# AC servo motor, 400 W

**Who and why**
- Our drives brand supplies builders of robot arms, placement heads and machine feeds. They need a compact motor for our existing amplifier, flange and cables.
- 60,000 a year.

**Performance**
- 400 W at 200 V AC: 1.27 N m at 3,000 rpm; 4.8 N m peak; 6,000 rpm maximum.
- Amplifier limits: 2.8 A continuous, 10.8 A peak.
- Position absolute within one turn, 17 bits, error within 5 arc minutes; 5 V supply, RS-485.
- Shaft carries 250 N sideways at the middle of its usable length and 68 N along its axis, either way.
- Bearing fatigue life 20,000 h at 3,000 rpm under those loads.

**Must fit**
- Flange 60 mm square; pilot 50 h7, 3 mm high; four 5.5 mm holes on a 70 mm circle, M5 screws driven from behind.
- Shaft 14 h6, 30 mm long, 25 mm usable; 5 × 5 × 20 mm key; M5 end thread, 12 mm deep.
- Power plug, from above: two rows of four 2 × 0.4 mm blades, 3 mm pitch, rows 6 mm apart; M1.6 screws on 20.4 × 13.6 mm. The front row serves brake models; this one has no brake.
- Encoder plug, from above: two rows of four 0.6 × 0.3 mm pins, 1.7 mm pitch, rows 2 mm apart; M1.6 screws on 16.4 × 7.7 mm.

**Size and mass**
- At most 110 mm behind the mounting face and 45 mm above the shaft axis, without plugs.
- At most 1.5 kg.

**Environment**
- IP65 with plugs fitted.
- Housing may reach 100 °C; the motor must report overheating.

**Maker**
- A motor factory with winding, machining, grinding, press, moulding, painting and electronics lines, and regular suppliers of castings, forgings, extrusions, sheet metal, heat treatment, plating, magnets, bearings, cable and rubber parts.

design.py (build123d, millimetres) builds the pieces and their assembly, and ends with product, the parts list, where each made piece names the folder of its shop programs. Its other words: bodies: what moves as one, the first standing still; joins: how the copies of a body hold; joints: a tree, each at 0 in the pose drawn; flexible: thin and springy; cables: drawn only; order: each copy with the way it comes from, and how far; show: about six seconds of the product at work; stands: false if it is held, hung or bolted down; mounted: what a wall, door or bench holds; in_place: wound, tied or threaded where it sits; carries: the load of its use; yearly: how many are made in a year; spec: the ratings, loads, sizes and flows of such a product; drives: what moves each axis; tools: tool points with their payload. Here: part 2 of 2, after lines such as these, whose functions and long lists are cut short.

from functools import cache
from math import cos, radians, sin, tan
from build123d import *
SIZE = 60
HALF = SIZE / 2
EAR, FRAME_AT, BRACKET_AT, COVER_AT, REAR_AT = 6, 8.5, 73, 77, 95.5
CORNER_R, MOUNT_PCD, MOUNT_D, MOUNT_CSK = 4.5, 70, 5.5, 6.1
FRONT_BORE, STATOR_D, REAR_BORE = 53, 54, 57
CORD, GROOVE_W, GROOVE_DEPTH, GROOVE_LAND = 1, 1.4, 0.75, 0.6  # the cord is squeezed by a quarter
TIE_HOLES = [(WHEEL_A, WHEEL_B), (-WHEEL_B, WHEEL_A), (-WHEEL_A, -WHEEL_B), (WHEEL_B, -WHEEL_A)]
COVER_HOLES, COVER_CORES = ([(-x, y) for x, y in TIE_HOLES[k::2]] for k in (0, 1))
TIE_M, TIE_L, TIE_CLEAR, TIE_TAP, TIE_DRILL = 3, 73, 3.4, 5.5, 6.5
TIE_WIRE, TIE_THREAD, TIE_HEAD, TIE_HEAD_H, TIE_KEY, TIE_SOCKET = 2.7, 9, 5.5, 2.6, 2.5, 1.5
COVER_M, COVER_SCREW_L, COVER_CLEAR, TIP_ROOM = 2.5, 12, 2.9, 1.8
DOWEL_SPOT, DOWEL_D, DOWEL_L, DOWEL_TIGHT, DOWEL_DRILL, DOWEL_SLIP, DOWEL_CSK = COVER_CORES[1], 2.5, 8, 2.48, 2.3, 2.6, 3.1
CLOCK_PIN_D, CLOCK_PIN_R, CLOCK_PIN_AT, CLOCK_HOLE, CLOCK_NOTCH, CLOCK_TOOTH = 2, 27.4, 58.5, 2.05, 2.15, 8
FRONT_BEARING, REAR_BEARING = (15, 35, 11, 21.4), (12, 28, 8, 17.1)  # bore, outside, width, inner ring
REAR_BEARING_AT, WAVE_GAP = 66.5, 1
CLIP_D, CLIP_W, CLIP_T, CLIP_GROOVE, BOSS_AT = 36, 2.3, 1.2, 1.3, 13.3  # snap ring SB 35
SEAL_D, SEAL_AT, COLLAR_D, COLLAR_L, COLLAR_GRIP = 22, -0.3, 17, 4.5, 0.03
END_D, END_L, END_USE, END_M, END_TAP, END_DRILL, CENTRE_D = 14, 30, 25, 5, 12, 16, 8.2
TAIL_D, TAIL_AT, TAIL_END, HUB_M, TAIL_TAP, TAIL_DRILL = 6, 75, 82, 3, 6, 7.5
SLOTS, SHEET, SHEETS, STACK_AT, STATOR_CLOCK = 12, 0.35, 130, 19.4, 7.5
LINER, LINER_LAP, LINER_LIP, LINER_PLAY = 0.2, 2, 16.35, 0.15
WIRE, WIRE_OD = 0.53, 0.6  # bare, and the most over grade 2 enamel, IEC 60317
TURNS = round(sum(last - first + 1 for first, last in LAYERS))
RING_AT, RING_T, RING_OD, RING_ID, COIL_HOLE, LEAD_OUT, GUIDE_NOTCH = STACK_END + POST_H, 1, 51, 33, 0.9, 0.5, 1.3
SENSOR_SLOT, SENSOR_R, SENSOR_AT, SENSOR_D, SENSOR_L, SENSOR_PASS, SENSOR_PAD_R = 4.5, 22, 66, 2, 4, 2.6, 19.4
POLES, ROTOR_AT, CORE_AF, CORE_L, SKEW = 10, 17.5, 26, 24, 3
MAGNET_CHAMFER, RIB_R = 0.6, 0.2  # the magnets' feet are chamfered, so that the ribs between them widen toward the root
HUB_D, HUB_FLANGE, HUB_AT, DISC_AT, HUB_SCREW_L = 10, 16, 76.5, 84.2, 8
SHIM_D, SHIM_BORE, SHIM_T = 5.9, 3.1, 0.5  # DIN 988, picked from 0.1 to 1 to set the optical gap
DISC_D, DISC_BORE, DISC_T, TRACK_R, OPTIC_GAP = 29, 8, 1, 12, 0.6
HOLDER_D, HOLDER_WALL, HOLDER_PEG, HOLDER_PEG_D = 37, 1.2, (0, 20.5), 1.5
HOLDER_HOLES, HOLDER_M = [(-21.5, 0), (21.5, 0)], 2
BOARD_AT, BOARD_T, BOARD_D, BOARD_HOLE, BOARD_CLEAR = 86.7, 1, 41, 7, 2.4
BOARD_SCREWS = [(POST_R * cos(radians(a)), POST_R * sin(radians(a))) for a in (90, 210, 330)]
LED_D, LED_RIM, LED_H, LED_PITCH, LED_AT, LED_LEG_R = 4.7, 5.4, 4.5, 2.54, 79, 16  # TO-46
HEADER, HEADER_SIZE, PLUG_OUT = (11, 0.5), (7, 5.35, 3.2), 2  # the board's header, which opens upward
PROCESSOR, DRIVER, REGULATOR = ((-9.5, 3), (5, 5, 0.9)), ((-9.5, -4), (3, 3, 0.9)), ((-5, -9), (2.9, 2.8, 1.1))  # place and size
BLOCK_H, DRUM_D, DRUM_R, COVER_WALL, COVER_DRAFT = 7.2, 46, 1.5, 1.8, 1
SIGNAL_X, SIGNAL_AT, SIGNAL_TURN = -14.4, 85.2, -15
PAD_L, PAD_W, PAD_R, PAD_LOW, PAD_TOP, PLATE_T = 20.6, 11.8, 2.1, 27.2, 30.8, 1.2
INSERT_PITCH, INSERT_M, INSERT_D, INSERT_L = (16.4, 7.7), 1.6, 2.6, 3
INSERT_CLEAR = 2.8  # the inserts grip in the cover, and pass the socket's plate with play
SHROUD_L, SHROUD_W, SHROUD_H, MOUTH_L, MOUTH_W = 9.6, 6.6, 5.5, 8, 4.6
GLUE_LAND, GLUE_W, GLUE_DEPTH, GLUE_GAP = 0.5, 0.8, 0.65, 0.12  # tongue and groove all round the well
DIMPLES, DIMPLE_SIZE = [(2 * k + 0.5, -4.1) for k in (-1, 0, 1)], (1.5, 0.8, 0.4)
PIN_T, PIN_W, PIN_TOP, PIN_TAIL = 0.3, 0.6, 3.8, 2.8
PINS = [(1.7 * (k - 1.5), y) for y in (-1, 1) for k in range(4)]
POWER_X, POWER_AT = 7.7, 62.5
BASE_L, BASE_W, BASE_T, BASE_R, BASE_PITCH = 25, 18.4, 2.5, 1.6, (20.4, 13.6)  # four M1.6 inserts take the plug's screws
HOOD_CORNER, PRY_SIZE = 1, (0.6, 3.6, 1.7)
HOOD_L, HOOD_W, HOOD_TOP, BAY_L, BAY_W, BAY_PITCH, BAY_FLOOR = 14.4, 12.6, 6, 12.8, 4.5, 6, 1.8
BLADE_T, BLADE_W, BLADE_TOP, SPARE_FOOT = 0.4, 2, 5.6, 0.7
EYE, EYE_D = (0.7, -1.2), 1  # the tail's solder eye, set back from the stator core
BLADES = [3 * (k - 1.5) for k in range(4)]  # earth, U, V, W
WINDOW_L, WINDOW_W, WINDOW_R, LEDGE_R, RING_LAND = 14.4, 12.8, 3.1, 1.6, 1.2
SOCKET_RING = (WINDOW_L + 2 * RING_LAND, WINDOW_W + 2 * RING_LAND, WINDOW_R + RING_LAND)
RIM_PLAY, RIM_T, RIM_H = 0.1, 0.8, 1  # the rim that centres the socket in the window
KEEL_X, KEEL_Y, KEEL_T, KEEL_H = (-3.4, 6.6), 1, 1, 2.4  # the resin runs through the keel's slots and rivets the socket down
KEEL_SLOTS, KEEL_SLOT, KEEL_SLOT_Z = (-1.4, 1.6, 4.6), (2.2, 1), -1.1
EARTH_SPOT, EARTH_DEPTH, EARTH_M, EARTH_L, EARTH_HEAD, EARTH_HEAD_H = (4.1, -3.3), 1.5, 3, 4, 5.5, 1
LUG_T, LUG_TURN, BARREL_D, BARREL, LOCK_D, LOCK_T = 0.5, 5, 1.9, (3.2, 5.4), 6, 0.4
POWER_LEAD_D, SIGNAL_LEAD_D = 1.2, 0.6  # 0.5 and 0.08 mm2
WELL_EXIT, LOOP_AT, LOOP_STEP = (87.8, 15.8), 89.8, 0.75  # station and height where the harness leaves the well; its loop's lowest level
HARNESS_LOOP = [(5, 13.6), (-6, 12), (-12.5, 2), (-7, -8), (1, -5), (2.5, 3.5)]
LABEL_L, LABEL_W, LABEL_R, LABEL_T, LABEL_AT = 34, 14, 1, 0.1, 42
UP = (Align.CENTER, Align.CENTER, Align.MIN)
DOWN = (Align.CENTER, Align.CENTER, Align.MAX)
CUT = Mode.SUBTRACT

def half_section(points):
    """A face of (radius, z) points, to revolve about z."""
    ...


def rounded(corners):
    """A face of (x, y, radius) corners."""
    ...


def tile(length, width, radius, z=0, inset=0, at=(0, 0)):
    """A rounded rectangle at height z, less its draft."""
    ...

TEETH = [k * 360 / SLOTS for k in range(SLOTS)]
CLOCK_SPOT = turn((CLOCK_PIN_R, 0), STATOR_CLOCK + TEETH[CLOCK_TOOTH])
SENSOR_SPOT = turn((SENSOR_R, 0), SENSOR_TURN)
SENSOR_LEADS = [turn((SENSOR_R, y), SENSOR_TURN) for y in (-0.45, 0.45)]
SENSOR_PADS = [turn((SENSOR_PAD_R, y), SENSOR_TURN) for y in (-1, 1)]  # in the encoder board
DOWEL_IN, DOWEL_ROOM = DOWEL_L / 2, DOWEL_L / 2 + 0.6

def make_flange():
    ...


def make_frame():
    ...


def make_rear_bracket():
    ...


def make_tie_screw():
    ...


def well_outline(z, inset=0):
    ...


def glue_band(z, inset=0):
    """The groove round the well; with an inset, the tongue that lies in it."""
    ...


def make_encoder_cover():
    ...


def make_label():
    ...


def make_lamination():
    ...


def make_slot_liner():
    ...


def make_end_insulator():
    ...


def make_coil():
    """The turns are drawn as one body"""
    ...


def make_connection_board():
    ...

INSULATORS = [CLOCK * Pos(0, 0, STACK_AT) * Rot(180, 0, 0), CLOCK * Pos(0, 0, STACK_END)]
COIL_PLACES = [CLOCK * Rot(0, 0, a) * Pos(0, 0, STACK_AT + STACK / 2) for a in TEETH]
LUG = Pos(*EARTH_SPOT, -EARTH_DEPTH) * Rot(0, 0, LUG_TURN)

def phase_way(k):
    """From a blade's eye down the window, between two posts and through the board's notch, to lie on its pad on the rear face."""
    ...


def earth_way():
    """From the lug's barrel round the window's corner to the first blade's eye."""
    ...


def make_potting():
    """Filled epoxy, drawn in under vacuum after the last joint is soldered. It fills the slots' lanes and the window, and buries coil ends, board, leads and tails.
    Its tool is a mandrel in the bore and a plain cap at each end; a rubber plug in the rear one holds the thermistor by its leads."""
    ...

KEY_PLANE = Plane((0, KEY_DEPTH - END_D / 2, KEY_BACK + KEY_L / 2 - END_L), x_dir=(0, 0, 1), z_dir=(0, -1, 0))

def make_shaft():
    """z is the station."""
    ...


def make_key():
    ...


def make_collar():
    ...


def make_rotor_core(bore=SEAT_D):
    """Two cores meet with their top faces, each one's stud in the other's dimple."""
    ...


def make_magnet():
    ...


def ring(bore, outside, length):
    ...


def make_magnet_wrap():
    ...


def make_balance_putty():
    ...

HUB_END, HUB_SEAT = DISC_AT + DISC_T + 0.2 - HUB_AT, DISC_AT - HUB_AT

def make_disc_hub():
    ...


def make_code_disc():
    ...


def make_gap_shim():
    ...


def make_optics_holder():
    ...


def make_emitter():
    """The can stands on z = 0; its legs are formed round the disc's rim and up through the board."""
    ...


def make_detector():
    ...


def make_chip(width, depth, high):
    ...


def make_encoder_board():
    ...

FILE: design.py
@cache
def make_board_header():
    """Molex Pico-Clasp, five ways, side entry; it opens toward +y."""
    width, depth, high = HEADER_SIZE
    with BuildPart() as header:
        Box(width, depth, high, align=UP)
        with Locations((0, depth / 2 - 2, 0.5)):
            Box(width - 1.2, 4, high - 1, align=UP, mode=CUT)
    return header.part


@cache
def make_harness_plug():
    width, depth, high = HEADER_SIZE
    with BuildPart() as plug:
        with Locations((0, depth / 2 - 1.5, 0.5)):
            Box(width - 1.2, 5, high - 1, align=UP)
        with Locations((0, depth / 2 + PLUG_OUT / 2 + 0.1, 0.1)):
            Box(width, PLUG_OUT - 0.2, high - 0.1, align=UP)
    return plug.part


# ---------------------------------------------------------------- sockets
def contact(width, top, foot, wing, waist):
    """Outline of a flat contact: a pointed tip, two wings that key it into the plastic at waist, and its foot."""
    w, tip = width / 2, min(0.35 * width, 0.6)
    right = [(w, foot, 0), (w, waist - 0.3, 0), (w + wing, waist - 0.3, 0.15), (w + wing, waist + 0.3, 0.15), (w, waist + 0.3, 0), (w, top - 2 * tip, 0), (w - tip, top, 0)]
    return right + [(-x, y, r) for x, y, r in right[::-1]]


EYE_L, EYE_R, EYE_FOOT = EYE[0] - BLADE_W / 2, EYE[0] + BLADE_W / 2, EYE[1] - BLADE_W / 2
SPARE_BLADE = contact(BLADE_W, BLADE_TOP, SPARE_FOOT, 0.4, 1.25)
POWER_BLADE = [*SPARE_BLADE, (EYE_L, 0, 0), (EYE_L, EYE_FOOT, 0.9), (EYE_R, EYE_FOOT, 0.9), (EYE_R, 0, 0)]
SIGNAL_PIN = contact(PIN_W, PIN_TOP, -PIN_TAIL, 0.2, 0)
POWER_BLADES = [Pos(x - BLADE_T / 2, BAY_PITCH / 2) * Plane.YZ.location for x in BLADES]
SPARE_BLADES = [Pos(x - BLADE_T / 2, -BAY_PITCH / 2) * Plane.YZ.location for x in BLADES]
SIGNAL_PINS = [Pos(x - PIN_T / 2, y) * Plane.YZ.location for x, y in PINS]


def stamped(outline, thickness, eye=None):
    with BuildPart() as part:
        extrude(rounded(outline), thickness, dir=(0, 0, 1))
        if eye:
            with Locations(eye):
                Cylinder(EYE_D / 2, thickness, align=UP, mode=CUT)
    return part.part


@cache
def make_power_blade():
    return stamped(POWER_BLADE, BLADE_T, EYE)


@cache
def make_spare_blade():
    return stamped(SPARE_BLADE, BLADE_T)


@cache
def make_signal_pin():
    return stamped(SIGNAL_PIN, PIN_T)


def power_contacts():
    return [p * make_power_blade() for p in POWER_BLADES] + [p * make_spare_blade() for p in SPARE_BLADES]


def signal_contacts():
    return [p * make_signal_pin() for p in SIGNAL_PINS]


def hood_outline(z, inset=0):
    x, y = HOOD_L / 2 - inset, HOOD_W / 2 - inset
    quarter = [(x, y - HOOD_CORNER), (x - HOOD_CORNER, y)]
    half = quarter + [(-a, b) for a, b in quarter[::-1]]
    return Pos(0, 0, z) * rounded([(*p, 0.3) for p in half + [(-a, -b) for a, b in half]])


@cache
def keel_slots():
    with BuildPart() as holes:
        with BuildSketch(Plane.XZ.offset(-KEEL_Y - KEEL_T / 2)), Locations(*[(x, KEEL_SLOT_Z) for x in KEEL_SLOTS]):
            RectangleRounded(*KEEL_SLOT, 0.3)
        extrude(amount=KEEL_T)
    return holes.part


@cache
def power_housing():
    length, width, radius = SOCKET_RING
    with BuildPart() as socket:
        extrude(tile(BASE_L, BASE_W, BASE_R), BASE_T, dir=(0, 0, 1))
        fillet(socket.faces().sort_by(Axis.Z)[-1].edges(), 0.25)
        loft([hood_outline(BASE_T, -0.04), hood_outline(HOOD_TOP)], ruled=True)
        for y in (-BAY_PITCH / 2, BAY_PITCH / 2):
            loft([tile(BAY_L, BAY_W, 0.3, BAY_FLOOR, 0.05, (0, y)), tile(BAY_L, BAY_W, 0.3, HOOD_TOP, at=(0, y))], ruled=True, mode=CUT)
            with Locations((-3, y + BAY_W / 2, HOOD_TOP), (3, y + BAY_W / 2, HOOD_TOP), (0, y - BAY_W / 2, HOOD_TOP)):
                Box(1, 1, 3, align=DOWN, mode=CUT)  # keyways
        with GridLocations(*BASE_PITCH, 2, 2):
            Cylinder(INSERT_D / 2, BASE_T, align=UP, mode=CUT)
        with Locations(((BASE_L - PRY_SIZE[0]) / 2, 0)):
            Box(*PRY_SIZE, align=UP, mode=CUT)  # notch in the right side
        # underside: O-ring groove, rim, keel, and room over the earth screw and its lug
        with BuildSketch():
            add(tile(length, width, radius, inset=-GROOVE_W / 2))
            add(tile(length, width, radius, inset=GROOVE_W / 2), mode=CUT)
        extrude(amount=GROOVE_DEPTH, dir=(0, 0, 1), mode=CUT)
        inside = tile(WINDOW_L, WINDOW_W, WINDOW_R, inset=RIM_PLAY + RIM_T)
        with BuildSketch():
            add(tile(WINDOW_L, WINDOW_W, WINDOW_R, inset=RIM_PLAY))
            add(inside, mode=CUT)
            with Locations((KEEL_X[0], KEEL_Y - KEEL_T / 2)):
                Rectangle(BASE_L, BASE_W, align=(Align.MIN, Align.MAX), mode=CUT)
        extrude(amount=-RIM_H)
        with Locations((sum(KEEL_X) / 2, KEEL_Y)):
            Box(KEEL_X[1] - KEEL_X[0], KEEL_T, KEEL_H, align=DOWN)
        add(keel_slots(), mode=CUT)
        with BuildSketch():
            add(inside)
            Rectangle(BASE_L, BASE_W, align=(Align.CENTER, Align.MIN), mode=CUT)
            with Locations(EARTH_SPOT):
                Circle(EARTH_HEAD / 2 + 0.2)
        extrude(amount=SPARE_FOOT, mode=CUT)
    return socket.part


@cache
def make_power_socket():
    with BuildPart() as socket:
        add(power_housing())
        add(power_contacts(), mode=CUT)
    return socket.part


@cache
def encoder_housing():
    top = PLATE_T + SHROUD_H
    mouth = lambda z, d: Pos(0, 0, z) * rounded([(MOUTH_L / 2 - d, -MOUTH_W / 2 + d, 0.2), (MOUTH_L / 2 - d, MOUTH_W / 2 - 1, 0), (MOUTH_L / 2 - 1, MOUTH_W / 2 - d, 0),
                                                 (d - MOUTH_L / 2, MOUTH_W / 2 - d, 0.2), (d - MOUTH_L / 2, d - MOUTH_W / 2, 0.2)])
    with BuildPart() as socket:
        extrude(tile(PAD_L, PAD_W, PAD_R), PLATE_T, dir=(0, 0, 1))
        chamfer(socket.faces().filter_by(Axis.Z).edges(), 0.15)
        loft([tile(SHROUD_L, SHROUD_W, 0.3, PLATE_T, -0.06), tile(SHROUD_L, SHROUD_W, 0.3, top)], ruled=True)
        # a low ledge on the front and the right side, and a key rib, which seat the plug
        with Locations((0.2, -SHROUD_W / 2, PLATE_T)):
            Box(SHROUD_L - 2.6, 0.7, 1.3, align=UP)
        with Locations((SHROUD_L / 2, 0, PLATE_T)):
            Box(0.7, SHROUD_W - 2, 1.3, align=UP)
        with Locations((1.3 - SHROUD_L / 2, -SHROUD_W / 2, PLATE_T)):
            Box(0.8, 0.7, 3, align=UP)
        with Locations(*[(x, y, PLATE_T) for x, y in DIMPLES]):
            Box(*DIMPLE_SIZE, align=DOWN, mode=CUT)
        # spigot in the well, and the tongue that is bonded in the cover's groove
        loft([well_outline(0, 0.08), well_outline(-1, 0.2)], ruled=True)
        extrude(glue_band(0, GLUE_GAP), GLUE_DEPTH - GLUE_GAP, dir=(0, 0, -1))
        loft([mouth(PLATE_T - 0.3, 0.06), mouth(top, 0)], ruled=True, mode=CUT)
        with GridLocations(*INSERT_PITCH, 2, 2):
            Cylinder(INSERT_CLEAR / 2, PLATE_T, align=UP, mode=CUT)
    return socket.part


@cache
def make_encoder_socket():
    with BuildPart() as socket:
        add(encoder_housing())
        add(signal_contacts(), mode=CUT)
    return socket.part


# ---------------------------------------------------------------- standard parts
@cache
def make_inner_ring(size):
    return ring(size[0], size[3], size[2])


@cache
def make_outer_ring(size):
    """With the balls, the cage and both seals."""
    _, outside, width, inner = size
    r, lip = outside / 2, outside / 2 - 2
    with BuildPart() as outer:
        revolve(half_section([(inner / 2 + 0.05, 0.3), (lip, 0.3), (lip, 0), (r - 0.5, 0), (r, 0.5), (r, width - 0.5), (r - 0.5, width),
                              (lip, width), (lip, width - 0.3), (inner / 2 + 0.05, width - 0.3)]), Axis.Z)
    return outer.part


@cache
def make_circlip():
    with BuildPart() as clip:
        with BuildSketch():
            Circle(CLIP_D / 2)
            Circle(CLIP_D / 2 - CLIP_W, mode=CUT)
            with Locations((0, CLIP_D / 2)):
                Rectangle(6, 12, mode=CUT)
        extrude(amount=CLIP_T)
    return clip.part


@cache
def make_wave_washer():
    """Three waves, drawn 0.2 higher than the gap that they press in."""
    t = 0.4
    rise = WAVE_GAP + 0.2 - t
    strip = lambda a: Rot(0, 0, a) * Pos(0, 0, rise * (1 - cos(radians(3 * a))) / 2) * half_section([(11, 0), (13.7, 0), (13.7, t), (11, t)])
    with BuildPart() as washer:
        for start in (0, 120, 240):
            loft([strip(start + a) for a in range(0, 121, 10)], ruled=True)
    return washer.part


@cache
def make_seal_lip():
    """The seal's back is z = 0; its lip looks outward. Rim and lip are drawn into the faces that they press on."""
    shaft, bore = COLLAR_D / 2, SEAL_D / 2
    with BuildPart() as lip:
        revolve(half_section([(shaft + 0.35, 0), (bore + 0.08, 0), (bore + 0.08, -2), (bore - 0.35, -2), (bore - 0.35, -0.4), (shaft + 0.6, -0.4),
                              (shaft + 0.35, -3), (shaft - 0.1, -3), (shaft - 0.1, -2.4)]), Axis.Z)
    return lip.part


@cache
def make_seal_case():
    return ring(COLLAR_D + 1.2, SEAL_D - 0.7, 0.3)


@cache
def make_o_ring(bore):
    with BuildPart() as o_ring:
        Torus((bore + CORD) / 2, CORD / 2)
    return o_ring.part


@cache
def make_socket_ring():
    way = tile(*SOCKET_RING).outer_wire()
    with BuildPart() as o_ring:
        with BuildSketch(Plane(way @ 0, z_dir=way % 0)):
            Circle(CORD / 2)
        sweep(path=way)
    return o_ring.part


@cache
def make_hub_screw():
    """The button head stays below the board's top, clear of the harness."""
    r, high = HUB_M / 2, 1.65
    with BuildPart() as screw:
        revolve(half_section([(0, -HUB_SCREW_L), (r - 0.35, -HUB_SCREW_L), (r, 0.35 - HUB_SCREW_L), (r, 0), (2.85, 0), (2.85, 0.25), (2.6, 0.65), (1.3, high), (0, high)]), Axis.Z)
        with BuildSketch(Plane.XY.offset(high)):
            RegularPolygon(1, 6, major_radius=False)
        extrude(amount=-1.1, mode=CUT)
    return screw.part


@cache
def make_cover_screw():
    d, length, head, key = COVER_M, COVER_SCREW_L, 4.5, 2
    with BuildPart() as screw:
        revolve(half_section([(0, -length), (0.38 * d, -length), (d / 2, 0.12 * d - length), (d / 2, 0), (head / 2, 0), (head / 2, 0.9 * d), (head / 2 - 0.1 * d, d), (0, d)]), Axis.Z)
        with BuildSketch(Plane.XY.offset(d)):
            RegularPolygon(key / 2, 6, major_radius=False)
        extrude(amount=-0.55 * d, mode=CUT)
    return screw.part


@cache
def make_pan_screw(d, length, head, high, point):
    with BuildPart() as screw:
        revolve(half_section([(0, -length), (d / 2 - point[0], -length), (d / 2, point[1] - length), (d / 2, 0), (head / 2, 0), (head / 2, 0.5 * high), (0.3 * head, high), (0, high)]), Axis.Z)
        with Locations((0, 0, high)):
            Box(0.5 * head, 0.5, 0.55 * high, align=DOWN, mode=CUT)
            Box(0.5, 0.5 * head, 0.55 * high, align=DOWN, mode=CUT)
    return screw.part


@cache
def make_earth_screw():
    r = EARTH_M / 2
    with BuildPart() as screw:
        revolve(half_section([(0, -EARTH_L), (r - 0.4, -EARTH_L), (r, 0.4 - EARTH_L), (r, 0), (EARTH_HEAD / 2, 0),
                              (EARTH_HEAD / 2, EARTH_HEAD_H - 0.3), (EARTH_HEAD / 2 - 0.3, EARTH_HEAD_H), (0, EARTH_HEAD_H)]), Axis.Z)
        with BuildSketch(Plane.XY.offset(EARTH_HEAD_H)):
            RegularPolygon(1.1, 6)
        extrude(amount=-1.3, mode=CUT)
    return screw.part


@cache
def make_lock_washer():
    """Its teeth are drawn pressed flat"""
    with BuildPart() as washer:
        with BuildSketch():
            Circle(LOCK_D / 2)
            Circle(EARTH_M / 2 + 0.1, mode=CUT)
            with PolarLocations(LOCK_D / 2, 9):
                Rectangle(1.4, 0.4, mode=CUT)
        extrude(amount=LOCK_T)
    return washer.part


@cache
def make_dowel(d):
    r = d / 2
    with BuildPart() as dowel:
        revolve(half_section([(0, 0), (0.8 * r, 0), (r, 0.2 * r), (r, DOWEL_L - 0.2 * r), (0.8 * r, DOWEL_L), (0, DOWEL_L)]), Axis.Z)
    return dowel.part


@cache
def make_insert(length):
    with BuildPart() as insert:
        Cylinder(INSERT_D / 2, length, align=DOWN)
        Cylinder(INSERT_M / 2, length, align=DOWN, mode=CUT)
    return insert.part


@cache
def make_thermistor():
    with BuildPart() as thermistor:
        Cylinder(SENSOR_D / 2, SENSOR_L, align=UP)
    return thermistor.part


@cache
def make_earth_lug():
    """Ring terminal; its barrel points toward -x."""
    with BuildPart() as lug:
        with BuildSketch():
            Circle(EARTH_HEAD / 2)
            Rectangle(BARREL[0] + 1, 1.6, align=(Align.MAX, Align.CENTER))
            Circle(EARTH_M / 2 + 0.1, mode=CUT)
        extrude(amount=LUG_T)
        with Locations(Plane.YZ.offset(-BARREL[0])), Locations((0, BARREL_D / 2 + 0.02)):
            Cylinder(BARREL_D / 2, BARREL[1] - BARREL[0], align=DOWN)
            Cylinder(POWER_LEAD_D / 2, BARREL[1] - BARREL[0], align=DOWN, mode=CUT)
    return lug.part


# ---------------------------------------------------------------- places
def at(station, angle=0, x=0, y=0):
    """A place on the motor's axis, which lies along y, half a flange above the floor."""
    return Plane((0, 0, HALF), x_dir=(-1, 0, 0), z_dir=(0, 1, 0)).location * Pos(x, y, station) * Rot(0, 0, angle)


def spot(station, x=0, y=0):
    return [round(v, 2) for v in at(station, 0, x, y).position]


FLIP = Rot(180, 0, 0)
POWER = Pos(POWER_X, POWER_AT, SIZE)
SIGNAL = Pos(SIGNAL_X, SIGNAL_AT, HALF + PAD_TOP) * Rot(0, 0, SIGNAL_TURN)
ROTOR_END = ROTOR_AT + 2 * CORE_L
ROWS = [at(ROTOR_AT, -SKEW / 2), at(ROTOR_END, SKEW / 2) * FLIP]
RING_OUT = GROOVE_LAND + GROOVE_W / 2

if __name__ == "__main__":
    assembly = Compound(children=[
        at(0) * make_flange(),  # Flange-1
        at(FRAME_AT) * make_frame(),  # Frame-1
        at(BRACKET_AT) * make_rear_bracket(),  # Rear bracket-1
        at(COVER_AT) * make_encoder_cover(),  # Encoder cover-1
        Pos(HALF, LABEL_AT, HALF) * Plane.YZ.location * make_label(),  # Label-1
        *[at(STACK_AT + k * SHEET, STATOR_CLOCK) * make_lamination() for k in range(SHEETS)],  # Lamination
        *[at(STACK_AT - LINER_LAP, STATOR_CLOCK + a + 180 / SLOTS) * make_slot_liner() for a in TEETH],  # Slot liner
        *[at(0) * place * make_end_insulator() for place in INSULATORS],  # End insulator
        *[at(0) * place * make_coil() for place in COIL_PLACES],  # Coil
        at(RING_AT, STATOR_CLOCK) * make_connection_board(),  # Connection board-1
        at(0) * make_potting(),  # Potting-1
        at(SENSOR_AT, 0, *SENSOR_SPOT) * make_thermistor(),  # Thermistor-1
        at(CLOCK_PIN_AT, 0, *CLOCK_SPOT) * make_dowel(CLOCK_PIN_D),  # Stator pin-1
        *[at(z - DOWEL_IN, 0, *DOWEL_SPOT) * make_dowel(DOWEL_D) for z in (FRAME_AT, BRACKET_AT)],  # Dowel
        at(0) * make_shaft(),  # Shaft-1
        at(0) * KEY_PLANE.location * make_key(),  # Key-1
        at(-COLLAR_L) * make_collar(),  # Collar-1
        *[row * make_rotor_core() for row in ROWS],  # Rotor core
        *[row * Rot(0, 0, k * 360 / POLES) * make_magnet() for row in ROWS for k in range(POLES)],  # Magnet
        at(ROTOR_AT) * make_magnet_wrap(),  # Magnet wrap-1
        at(ROTOR_AT, 60) * FLIP * make_balance_putty(),  # Balance putty-1
        at(ROTOR_END, 200) * make_balance_putty(),  # Balance putty-2
        at(0) * make_inner_ring(FRONT_BEARING),  # Front bearing inner ring-1
        at(0) * make_outer_ring(FRONT_BEARING),  # Front bearing outer ring-1
        at(REAR_BEARING_AT) * make_inner_ring(REAR_BEARING),  # Rear bearing inner ring-1
        at(REAR_BEARING_AT) * make_outer_ring(REAR_BEARING),  # Rear bearing outer ring-1
        at(FRONT_BEARING[2]) * make_circlip(),  # Circlip-1
        at(REAR_BEARING_AT + REAR_BEARING[2]) * make_wave_washer(),  # Wave washer-1
        at(SEAL_AT) * make_seal_lip(),  # Shaft seal lip-1
        at(SEAL_AT - 0.7) * make_seal_case(),  # Shaft seal case-1
        at(FRAME_AT + RING_OUT) * make_o_ring(FRONT_BORE - 2 * CORD),  # Flange O-ring-1
        at(BRACKET_AT - RING_OUT) * make_o_ring(REAR_BORE - 2 * CORD),  # Frame O-ring-1
        at(COVER_AT + RING_OUT) * make_o_ring(STATOR_D - 2 * CORD),  # Bracket O-ring-1
        *[at(COVER_AT, 0, x, y) * make_tie_screw() for x, y in TIE_HOLES],  # Tie screw
        *[at(COVER_AT + BLOCK_H, 0, x, y) * make_cover_screw() for x, y in COVER_HOLES],  # Cover screw
        at(TAIL_END) * make_gap_shim(),  # Gap shim-1
        at(HUB_AT) * make_disc_hub(),  # Disc hub-1
        at(DISC_AT) * make_code_disc(),  # Code disc-1
        at(HUB_AT + HUB_END) * make_hub_screw(),  # Hub screw-1
        at(COVER_AT) * make_optics_holder(),  # Optics holder-1
        *[at(COVER_AT + HOLDER_WALL, 0, x, y) * make_pan_screw(HOLDER_M, 4, 4, 1.6, (0.25, 0.25)) for x, y in HOLDER_HOLES],  # Holder screw
        at(LED_AT, 0, 0, -TRACK_R) * make_emitter(),  # Emitter-1
        at(BOARD_AT) * make_encoder_board(),  # Encoder board-1
        at(BOARD_AT, 0, 0, -TRACK_R) * make_detector(),  # Detector-1
        at(BOARD_AT + BOARD_T, 0, *PROCESSOR[0]) * make_chip(*PROCESSOR[1]),  # Processor-1
        at(BOARD_AT + BOARD_T, 0, *DRIVER[0]) * make_chip(*DRIVER[1]),  # Line driver-1
        at(BOARD_AT + BOARD_T, 0, *REGULATOR[0]) * make_chip(*REGULATOR[1]),  # Regulator-1
        *[at(BOARD_AT + BOARD_T, 0, x, y) * make_pan_screw(2.2, 6.5, 4.2, 1.8, (0.9, 1.75)) for x, y in BOARD_SCREWS],  # Board screw
        at(BOARD_AT + BOARD_T, 0, *HEADER) * make_board_header(),  # Board header-1
        at(BOARD_AT + BOARD_T, 0, *HEADER) * make_harness_plug(),  # Harness plug-1
        SIGNAL * make_encoder_socket(),  # Encoder socket-1
        *[SIGNAL * place * make_signal_pin() for place in SIGNAL_PINS],  # Signal pin
        *[SIGNAL * place * Pos(0, 0, PLATE_T) * make_insert(INSERT_L) for place in GridLocations(*INSERT_PITCH, 2, 2)],  # Insert
        POWER * make_power_socket(),  # Power socket-1
        *[POWER * place * make_power_blade() for place in POWER_BLADES],  # Power blade
        *[POWER * place * make_spare_blade() for place in SPARE_BLADES],  # Spare blade
        POWER * Pos(0, 0, GROOVE_DEPTH / 2) * make_socket_ring(),  # Socket O-ring-1
        *[POWER * place * Pos(0, 0, BASE_T) * make_insert(BASE_T) for place in GridLocations(*BASE_PITCH, 2, 2)],  # Power insert
        POWER * LUG * make_earth_lug(),  # Earth lug-1
        POWER * LUG * Pos(0, 0, LUG_T) * make_lock_washer(),  # Lock washer-1
        POWER * LUG * Pos(0, 0, LUG_T + LOCK_T) * make_earth_screw(),  # Earth screw-1
    ])


# ---------------------------------------------------------------- product
def copies(name, count, first=1):
    return [f"{name}-{k}" for k in range(first, count + 1)]


def put(names, way, travel):
    return {"put": [names] if isinstance(names, str) else names, "from": way, "travel": travel}


def thread(male, d, pitch, start, end):
    return {"male": male, "d": d, "pitch": pitch, "from": list(start), "to": list(end)}


def lead(d, finish, points, start, end):
    """A wire on the stator through points, with its direction at both ends."""
    ways = [start, *[(Vector(b) - Vector(a)).normalized() for a, b in zip(points, points[2:])], end]
    return {"d": d, "finish": finish, "through": [["stator", [round(v, 2) for v in p], [round(v, 3) for v in Vector(w).normalized()]] for p, w in zip(points, ways)]}


def power_lead(way, finish):
    """A lead along its straights and arcs."""
    placed = at(0) * way
    return lead(POWER_LEAD_D, finish, [placed @ (k / 8) for k in range(9)], placed % 0, placed % 1)


def signal_lead(way, pin, finish):
    """Down the cover's well, then once round behind the board: this slack lets the cover be held aside to reach the plug."""
    x, level, plug = HEADER[0] + way - 2, LOOP_AT + way * LOOP_STEP, BOARD_AT + BOARD_T + HEADER_SIZE[2] / 2
    mouth = HEADER[1] + HEADER_SIZE[1] / 2 + PLUG_OUT
    tail = (SIGNAL * Pos(*PINS[pin], 0.3 - PIN_TAIL)).position
    points = [tail, spot(WELL_EXIT[0] + 0.15 * way, x + 2.6, WELL_EXIT[1]), *[spot(level, *p) for p in HARNESS_LOOP],
              spot((level + plug) / 2, x - 3.8 - 0.3 * way, mouth + 3.9 + 0.55 * way), spot(plug, x, mouth)]
    return lead(SIGNAL_LEAD_D, finish, points, DOWNWARD, DOWNWARD)


def sensor_lead(k, finish):
    """From the thermistor straight through the bracket, then in past the cover's step to the encoder board."""
    points = [*[spot(z, *SENSOR_LEADS[k]) for z in (SENSOR_AT + SENSOR_L, BRACKET_AT + 1, COVER_AT + 1)],
              *[spot(z, *SENSOR_PADS[k]) for z in (BOARD_AT - 3.7, BOARD_AT - 0.7, BOARD_AT + BOARD_T + 0.3)]]
    return lead(SIGNAL_LEAD_D, finish, points, REAR, REAR)


FRONT, REAR, ABOVE, DOWNWARD = [0, -1, 0], [0, 1, 0], [0, 0, 1], [0, 0, -1]
LAMINATIONS, COILS, MAGNETS, PIN_SET = copies("Lamination", SHEETS), copies("Coil", SLOTS), copies("Magnet", 2 * POLES), copies("Signal pin", len(PINS))
BLADE_SET = copies("Power blade", 4) + copies("Spare blade", 4)
CHIPS = ["Processor-1", "Line driver-1", "Regulator-1"]
FRONT_RINGS, REAR_RINGS = ([f"{end} bearing {part} ring-1" for part in ("inner", "outer")] for end in ("Front", "Rear"))
SEAL = "shaft seal 17x22x3, NBR lip on a brass case"
FRONT_TYPE, REAR_TYPE = "BEARING 6202 2RS C3", "BEARING 6001 2RS C3"  # clearance C3, since the inner rings are pressed on and run warmer than the outer ones

product = {
    "name": "AC servo motor, 400 W, 60 mm flange",
    "yearly": 60000,
    "pieces": {
        "Flange": {"folder": "flange", "material": "aluminium A380", "finish": "aluminium",
                   "threads": [thread(False, TIE_M, 0.5, (x, y, FRAME_AT), (x, y, FRAME_AT - TIE_TAP)) for x, y in TIE_HOLES]},
        "Frame": {"folder": "frame", "material": "aluminium 6063-T6", "finish": "#4a4d57 paint"},
        "Rear bracket": {"folder": "rear_bracket", "material": "aluminium A380", "finish": "aluminium"},
        "Encoder cover": {"folder": "encoder_cover", "material": "PBT-GF30", "finish": "#4a4c56 plastic"},
        "Label": {"folder": "label", "material": "PET", "finish": "white plastic"},
        # The strip comes with a bonding varnish on both faces, which insulates each sheet from the next
        "Lamination": {"folder": "lamination", "material": "electrical steel M270-35A", "finish": "steel"},
        "Slot liner": {"folder": "slot_liner", "material": "PET", "finish": "#e8d9a8 plastic"},
        "End insulator": {"folder": "end_insulator", "material": "PPS-GF40", "finish": "#d9c9a0 plastic"},
        "Coil": {"bought": f"enamelled copper winding wire {WIRE}, grade 2, solderable, class H, {TURNS} turns on the tooth", "material": "copper", "finish": "copper", "grams": 9.6},
        "Connection board": {"folder": "connection_board", "material": "FR4", "finish": "green plastic"},
        "Potting": {"bought": "filled epoxy potting resin, class F", "material": "epoxy resin", "finish": "#c9a96a plastic", "grams": 37},
        "Thermistor": {"bought": f"NTC thermistor 10 kohm, B 3950, glass in a polyimide sleeve {SENSOR_D} x {SENSOR_L}, two PTFE leads, to 200 C", "material": "glass", "finish": "#c9822b plastic", "grams": 0.03},
        "Stator pin": {"bought": f"ISO2338 {CLOCK_PIN_D}x{DOWEL_L}"},
        "Dowel": {"bought": f"ISO2338 {DOWEL_D}x{DOWEL_L}"},
        "Shaft": {"folder": "shaft", "material": "steel C45", "finish": "steel"},
        "Key": {"bought": "parallel key DIN 6885 A 5x5x20", "material": "steel C45", "finish": "steel"},
        "Collar": {"folder": "collar", "material": "alloy steel 42CrMo4", "finish": "steel"},
        "Rotor core": {"folder": "rotor_core", "material": "sintered steel", "finish": "steel"},
        "Magnet": {"bought": f"NdFeB rotor magnet N42SH 24 x 7.8 x 2.55, foot chamfered {MAGNET_CHAMFER}, nickel-plated", "material": "NdFeB", "finish": "nickel", "grams": 3.4},
        "Magnet wrap": {"bought": "glass-fibre epoxy banding tape 0.2, class F", "material": "glass fibre", "finish": "#b8b46a plastic", "grams": 1.8},
        "Balance putty": {"bought": "epoxy balancing putty", "material": "epoxy resin", "finish": "#3a6fb0 plastic", "grams": 0.02},
        "Front bearing inner ring": {"bought": FRONT_TYPE, "material": "bearing steel 100Cr6", "finish": "steel", "grams": 12},
        "Front bearing outer ring": {"bought": FRONT_TYPE, "material": "bearing steel 100Cr6", "finish": "steel", "grams": 33},
        "Rear bearing inner ring": {"bought": REAR_TYPE, "material": "bearing steel 100Cr6", "finish": "steel", "grams": 6},
        "Rear bearing outer ring": {"bought": REAR_TYPE, "material": "bearing steel 100Cr6", "finish": "steel", "grams": 16},
        "Circlip": {"bought": "snap ring for bores SB 35, 35 x 1.2", "material": "spring steel", "finish": "blackened steel", "flexible": True},
        "Wave washer": {"bought": "bearing preload wave washer 22 x 27.4 x 0.4, free height 1.6, 60 N at 1", "material": "spring steel", "finish": "blackened steel", "flexible": True},
        "Shaft seal lip": {"bought": SEAL, "material": "rubber NBR", "finish": "black rubber"},
        "Shaft seal case": {"bought": SEAL, "material": "brass C260", "finish": "brass"},
        "Flange O-ring": {"bought": "ORING 51x1", "material": "rubber NBR"},
        "Frame O-ring": {"bought": "ORING 55x1", "material": "rubber NBR"},
        "Bracket O-ring": {"bought": "ORING 52x1", "material": "rubber NBR"},
        "Socket O-ring": {"bought": "O-ring 17 x 1 NBR, laid in its groove", "material": "rubber NBR", "finish": "black rubber"},
        "Tie screw": {"folder": "tie_screw", "material": "bolt steel 23MnB4", "finish": "zinc steel",
                      "threads": [thread(True, TIE_M, 0.5, (0, 0, -TIE_L), (0, 0, TIE_THREAD - TIE_L))]},
        "Cover screw": {"bought": f"ISO4762 M{COVER_M}x{COVER_SCREW_L}", "finish": "blackened steel"},
        "Gap shim": {"bought": f"shim ring DIN 988 3x6x{SHIM_T}", "material": "steel DC01", "finish": "steel"},
        "Disc hub": {"folder": "disc_hub", "material": "aluminium 6061-T6", "finish": "aluminium"},
        "Code disc": {"bought": "chromed glass code disc 29 x 8 x 1, 17 bit absolute", "material": "glass", "finish": "clear", "grams": 1.5},
        "Hub screw": {"bought": f"ISO7380 M{HUB_M}x{HUB_SCREW_L}"},
        "Optics holder": {"folder": "optics_holder", "material": "PPS-GF40", "finish": "black plastic"},
        "Holder screw": {"bought": "ISO7045 M2x4"},
        "Emitter": {"bought": "infrared LED 850 nm, TO-46 with lens, 1.5 V 20 mA", "material": "steel", "finish": "gold", "grams": 0.3},
        "Encoder board": {"folder": "encoder_board", "material": "FR4", "finish": "green plastic"},
        "Detector": {"bought": "photodiode array with interpolator, 17 bit, optoQFN 7 x 5, 3.3 V 0.05 W, to 125 C", "material": "glass", "finish": "black plastic", "grams": 0.1},
        "Board screw": {"bought": "TAPPING 2.2x6.5"},
        "Processor": {"bought": "microcontroller with 12-bit converter, QFN 5 x 5, 3.3 V, to 125 C", "material": "epoxy resin", "finish": "black plastic", "grams": 0.04},
        "Line driver": {"bought": "RS-485 transceiver, DFN 3 x 3, 3.3 V, to 125 C", "material": "epoxy resin", "finish": "black plastic", "grams": 0.02},
        "Regulator": {"bought": "linear regulator 5 V to 3.3 V, SOT-23-5, to 125 C", "material": "epoxy resin", "finish": "black plastic", "grams": 0.02},
        "Board header": {"bought": "Molex Pico-Clasp 202396-0507 header, 5 ways, to 105 C", "material": "PA6", "finish": "#efe9d8 plastic", "grams": 0.1},
        "Harness plug": {"bought": "Molex Pico-Clasp 501330-0500 keyed plug, 5 ways, to 105 C", "material": "PA6", "finish": "white plastic", "grams": 0.1},
        "Encoder socket": {"folder": "encoder_socket", "material": "PBT-GF30", "finish": "#3f434d plastic"},
        "Signal pin": {"folder": "signal_pin", "material": "phosphor bronze", "finish": "gold"},
        "Insert": {"bought": f"INSERT M{INSERT_M}x{INSERT_L}", "finish": "brass"},
        "Power socket": {"folder": "power_socket", "material": "PBT-GF30 V0", "finish": "#3f434d plastic"},
        "Power blade": {"folder": "power_blade", "material": "brass C260", "finish": "gold"},
        "Spare blade": {"folder": "spare_blade", "material": "brass C260", "finish": "gold"},
        "Power insert": {"bought": f"INSERT M{INSERT_M}x{BASE_T}", "finish": "nickel"},
        "Earth lug": {"bought": f"ring terminal M{EARTH_M}, 0.5 mm2, protective earth", "material": "copper", "finish": "tin"},
        "Lock washer": {"bought": f"serrated lock washer DIN 6798 A, M{EARTH_M}", "material": "spring steel", "finish": "zinc steel"},
        "Earth screw": {"bought": f"low-head screw M{EARTH_M}x{EARTH_L}, hexalobular drive", "material": "bolt steel 23MnB4", "finish": "zinc steel",
                        "threads": [thread(True, EARTH_M, 0.5, (0, 0, 0), (0, 0, -EARTH_L))]},
    },
    "bodies": {
        "stator": ["Frame-1"],
        "rotor": ["Shaft-1", "Key-1", "Collar-1", *copies("Rotor core", 2), *MAGNETS, "Magnet wrap-1", *copies("Balance putty", 2),
                  FRONT_RINGS[0], REAR_RINGS[0], "Gap shim-1", "Disc hub-1", "Code disc-1", "Hub screw-1"],
    },
    "joins": [
        *[[a, b, "glue"] for a, b in zip(LAMINATIONS, LAMINATIONS[1:])],  # baked bonding varnish
        *[[sheet, "Frame-1", "press"] for sheet in LAMINATIONS],  # the frame is shrunk on
        *[[coil, "End insulator-2", "linked"] for coil in COILS],  # wound round the tooth, its liners and both insulators
        *[[coil, "Connection board-1", "solder"] for coil in COILS],
        *[["Potting-1", other, "glue"] for other in ("Frame-1", *copies("End insulator", 2), "Connection board-1", "Power socket-1", "Earth lug-1", "Thermistor-1")],
        ["Power socket-1", "Frame-1", "glue"],  # epoxy outside the O-ring holds it down until the resin has set through its keel
        ["Dowel-1", "Flange-1", "press"], ["Dowel-2", "Rear bracket-1", "press"],
        ["Label-1", "Frame-1", "glue"],
        *[[core, "Shaft-1", "press"] for core in copies("Rotor core", 2)],
        *[[magnet, f"Rotor core-{k // POLES + 1}", "glue"] for k, magnet in enumerate(MAGNETS)],
        *[["Magnet wrap-1", magnet, "glue"] for magnet in MAGNETS],
        ["Balance putty-1", "Rotor core-1", "glue"], ["Balance putty-2", "Rotor core-2", "glue"],
        [FRONT_RINGS[0], "Shaft-1", "press"], [REAR_RINGS[0], "Shaft-1", "press"], ["Collar-1", "Shaft-1", "press"], ["Key-1", "Shaft-1", "press"],
        ["Shaft seal lip-1", "Flange-1", "press"],  # set to depth by a mandrel that stops on the pilot's face
        ["Code disc-1", "Disc hub-1", "glue"],
        ["Hub screw-1", "Shaft-1", "glue"],  # thread locker; the tie, cover, holder and earth screws have it too, without a join
        ["Emitter-1", "Optics holder-1", "glue"], ["Emitter-1", "Encoder board-1", "solder"],
        *[[chip, "Encoder board-1", "solder"] for chip in CHIPS],
        ["Detector-1", "Encoder board-1", "solder"], ["Board header-1", "Encoder board-1", "solder"],
        ["Harness plug-1", "Board header-1", "press"],  # an inner latch that lets go by hand
        *[["Power socket-1", blade, "overmould"] for blade in BLADE_SET],
        *[["Encoder socket-1", pin, "overmould"] for pin in PIN_SET],
        ["Encoder socket-1", "Encoder cover-1", "glue"],  # epoxy fills the groove round the well and seals it
        *[[insert, "Encoder cover-1", "press"] for insert in copies("Insert", 4)],  # knurled and set hot
        *[[insert, "Power socket-1", "press"] for insert in copies("Power insert", 4)],  # knurled and set hot
    ],
    "joints": [{"name": "shaft", "type": "hinge", "on": "stator", "moves": "rotor", "at": spot(FRONT_BEARING[2] / 2), "axis": FRONT}],
    # 4 coils of 41 turns a phase, 1.48 ohm, winding factor 0.933, 1.12 T on 31.5 x 45.5: 0.50 N m/A; 6000 rpm at most.
    # Rated torque takes 2.5 A and the peak 9.6 A before saturation, within the amplifier's 2.8 and 10.8.
    "drives": [{"joint": "shaft", "by": ["Coil-1", "Magnet-1"], "rated": 1.27, "peak": 4.8, "speed": 36000, "brake": False}],
    "tools": [{"on": "Shaft-1", "at": spot(END_USE / 2 - END_L), "payload_kg": 25}],  # the shaft's rated side load of 250 N as a weight

    # Rails, all from the amplifier, which also holds the fuses, the overload trip and the stop circuit (safe torque off) and is left out:
    #   U, V, W: 200 V AC, 2.8 A rated, 10.8 A peak. Rear bay of the power socket, three 0.5 mm2 PTFE leads, connection board, coils, star point.
    #   Protective earth: first blade of the rear bay, green-yellow lead, lug, lock washer and M3 screw on the bare frame.
    #   Encoder: 5 V, 0.1 A. Encoder socket, five leads (5 V, 0 V, data +, data -, shield), plug, encoder board, 3.3 V regulator, processor, line driver, emitter, detector and thermistor.
    #   The front bay serves a brake, which this version doesn't have.
    "cables": [
        *[power_lead(phase_way(k), f"{colour} plastic") for k, colour in enumerate(("red", "white", "black"))],
        power_lead(earth_way(), "#8fbf2f plastic"),
        signal_lead(0, 7, "red plastic"), signal_lead(1, 6, "black plastic"), signal_lead(2, 5, "blue plastic"),
        signal_lead(3, 4, "brown plastic"), signal_lead(4, 0, "grey plastic"),
        sensor_lead(0, "white plastic"), sensor_lead(1, "white plastic"),
    ],
    "order": [
        {"group": "stator", "steps": [
            {"put": LAMINATIONS[:1]}, *[put(sheet, REAR, 2) for sheet in LAMINATIONS[1:]],
            put("End insulator-1", FRONT, 5), put(copies("Slot liner", SLOTS), REAR, 52), put("End insulator-2", REAR, 5),
            # the needle lays both ends of each coil in the post's slits, where they are cut to length and dip-tinned
            *[{"put": [coil], "in_place": "wound"} for coil in COILS], put("Connection board-1", REAR, 5)]},
        {"put": ["Frame-1"]}, put("Stator pin-1", REAR, 16), put("@stator", REAR, 65),
        # Both sockets are moulded round their contacts, not slid over them
        # On the bench, three phase leads of 80 mm are soldered into the blades' eyes.
        {"group": "power socket", "steps": [{"put": BLADE_SET}, put("Power socket-1", ABOVE, 10), put(copies("Power insert", 4), ABOVE, 4), put("Socket O-ring-1", DOWNWARD, 4)]},
        put("Earth lug-1", ABOVE, 5), put("Lock washer-1", ABOVE, 5), put("Earth screw-1", ABOVE, 8),  # 0.6 N m, in the open window
        # The socket stands on its rear edge across the window while the lug's lead is soldered to the first blade. The phase leads are drawn
        # out of the open rear as it goes down, then cut to length and soldered on the board's rear face. All joints are tested before the resin goes in.
        # The thermistor's leads are later drawn through the bracket and the encoder board as these go on, and soldered on the board's rear face.
        put("@power socket", ABOVE, 6), put("Thermistor-1", REAR, 8), {"put": ["Potting-1"], "in_place": "poured"},
        {"group": "cores", "steps": [{"put": ["Rotor core-1"]}, put("Rotor core-2", REAR, 3)]},
        {"group": "rotor", "steps": [
            {"put": ["Shaft-1"]}, put("@cores", REAR, 70), put(MAGNETS[:POLES], FRONT, 26), put(MAGNETS[POLES:], REAR, 26),
            {"put": ["Magnet wrap-1"], "in_place": "wound"}, put("Balance putty-1", FRONT, 3), put("Balance putty-2", REAR, 3), put(REAR_RINGS, REAR, 18)]},
        {"group": "drive end", "steps": [
            {"put": ["Flange-1"]}, put("Dowel-1", REAR, 6), put(FRONT_RINGS, REAR, 15), put("Circlip-1", REAR, 5), put("Flange O-ring-1", REAR, 6), put("@rotor", REAR, 45),
            put("Collar-1", FRONT, 32), put(["Shaft seal lip-1", "Shaft seal case-1"], FRONT, 32)]},
        put("@drive end", FRONT, 76),
        {"group": "bracket", "steps": [
            {"put": ["Rear bracket-1"]}, put("Dowel-2", FRONT, 6), put("Frame O-ring-1", FRONT, 8), put("Bracket O-ring-1", REAR, 5), put("Wave washer-1", FRONT, 11)]},
        put("@bracket", REAR, 18), put(copies("Tie screw", 4), REAR, 76),  # 0.8 N m, crosswise
        {"group": "optics", "steps": [{"put": ["Optics holder-1"]}, put("Emitter-1", REAR, 10)]},
        put("@optics", REAR, 8), put(copies("Holder screw", 2), REAR, 12),
        # With the hub turning on a mandrel, the disc's tracks are centred under a camera to 0.005, and the glue is cured: 3 arc minutes with the hub's fit.
        {"group": "disc", "steps": [{"put": ["Disc hub-1"]}, put("Code disc-1", REAR, 3)]},
        # The depth from the holder's top to the shaft's tail is gauged, and the shim is picked that brings the optical gap within 0.05.
        {"group": "hub", "steps": [{"put": ["@disc"]}, put("Gap shim-1", FRONT, 8)]},
        put("@hub", REAR, 12), put("Hub screw-1", REAR, 10),
        {"group": "board", "steps": [{"put": ["Encoder board-1"]}, put("Detector-1", FRONT, 3), put([*CHIPS, "Board header-1"], REAR, 3)]},
        put("@board", REAR, 5), put(copies("Board screw", 3), REAR, 8), put("Harness plug-1", ABOVE, 6),
        # Direct current from U to V and W now pulls the rotor to its pole, and the processor stores that angle as the commutation zero.
        {"group": "encoder socket", "steps": [{"put": PIN_SET}, put("Encoder socket-1", ABOVE, 8)]},
        {"group": "cover", "steps": [{"put": ["Encoder cover-1"]}, put("@encoder socket", ABOVE, 5), put(copies("Insert", 4), ABOVE, 5)]},
        put("@cover", REAR, 16), put(copies("Cover screw", 2), REAR, 14), put("Key-1", DOWNWARD, 5), put("Label-1", [1, 0, 0], 3),
    ],
    "show": [{"move": {"shaft": 90}, "seconds": 0.6}, {"move": {"shaft": 180}, "seconds": 0.6}, {"move": {"shaft": 270}, "seconds": 0.6},
             {"move": {"shaft": 1440}, "seconds": 2.4, "steady": True}, {"move": {"shaft": 720}, "seconds": 1.8}],
    "carries": [{"on": ["Shaft-1"], "newtons": 250}, {"on": ["Shaft-1"], "newtons": 68, "way": REAR}],
    "stands": False, "mounted": ["Flange-1"],
    "spec": {"size": [SIZE, END_L + REAR_AT, None], "grams": 1300, "volts": 200, "watts": 400, "ip": 65,
             "mates": [["Flange-1", f"PCD {MOUNT_PCD}"], ["Shaft-1", f"M{END_M}"]],
             "loads": [{"joint": "shaft", "newton_metres": 4.8}]},
}
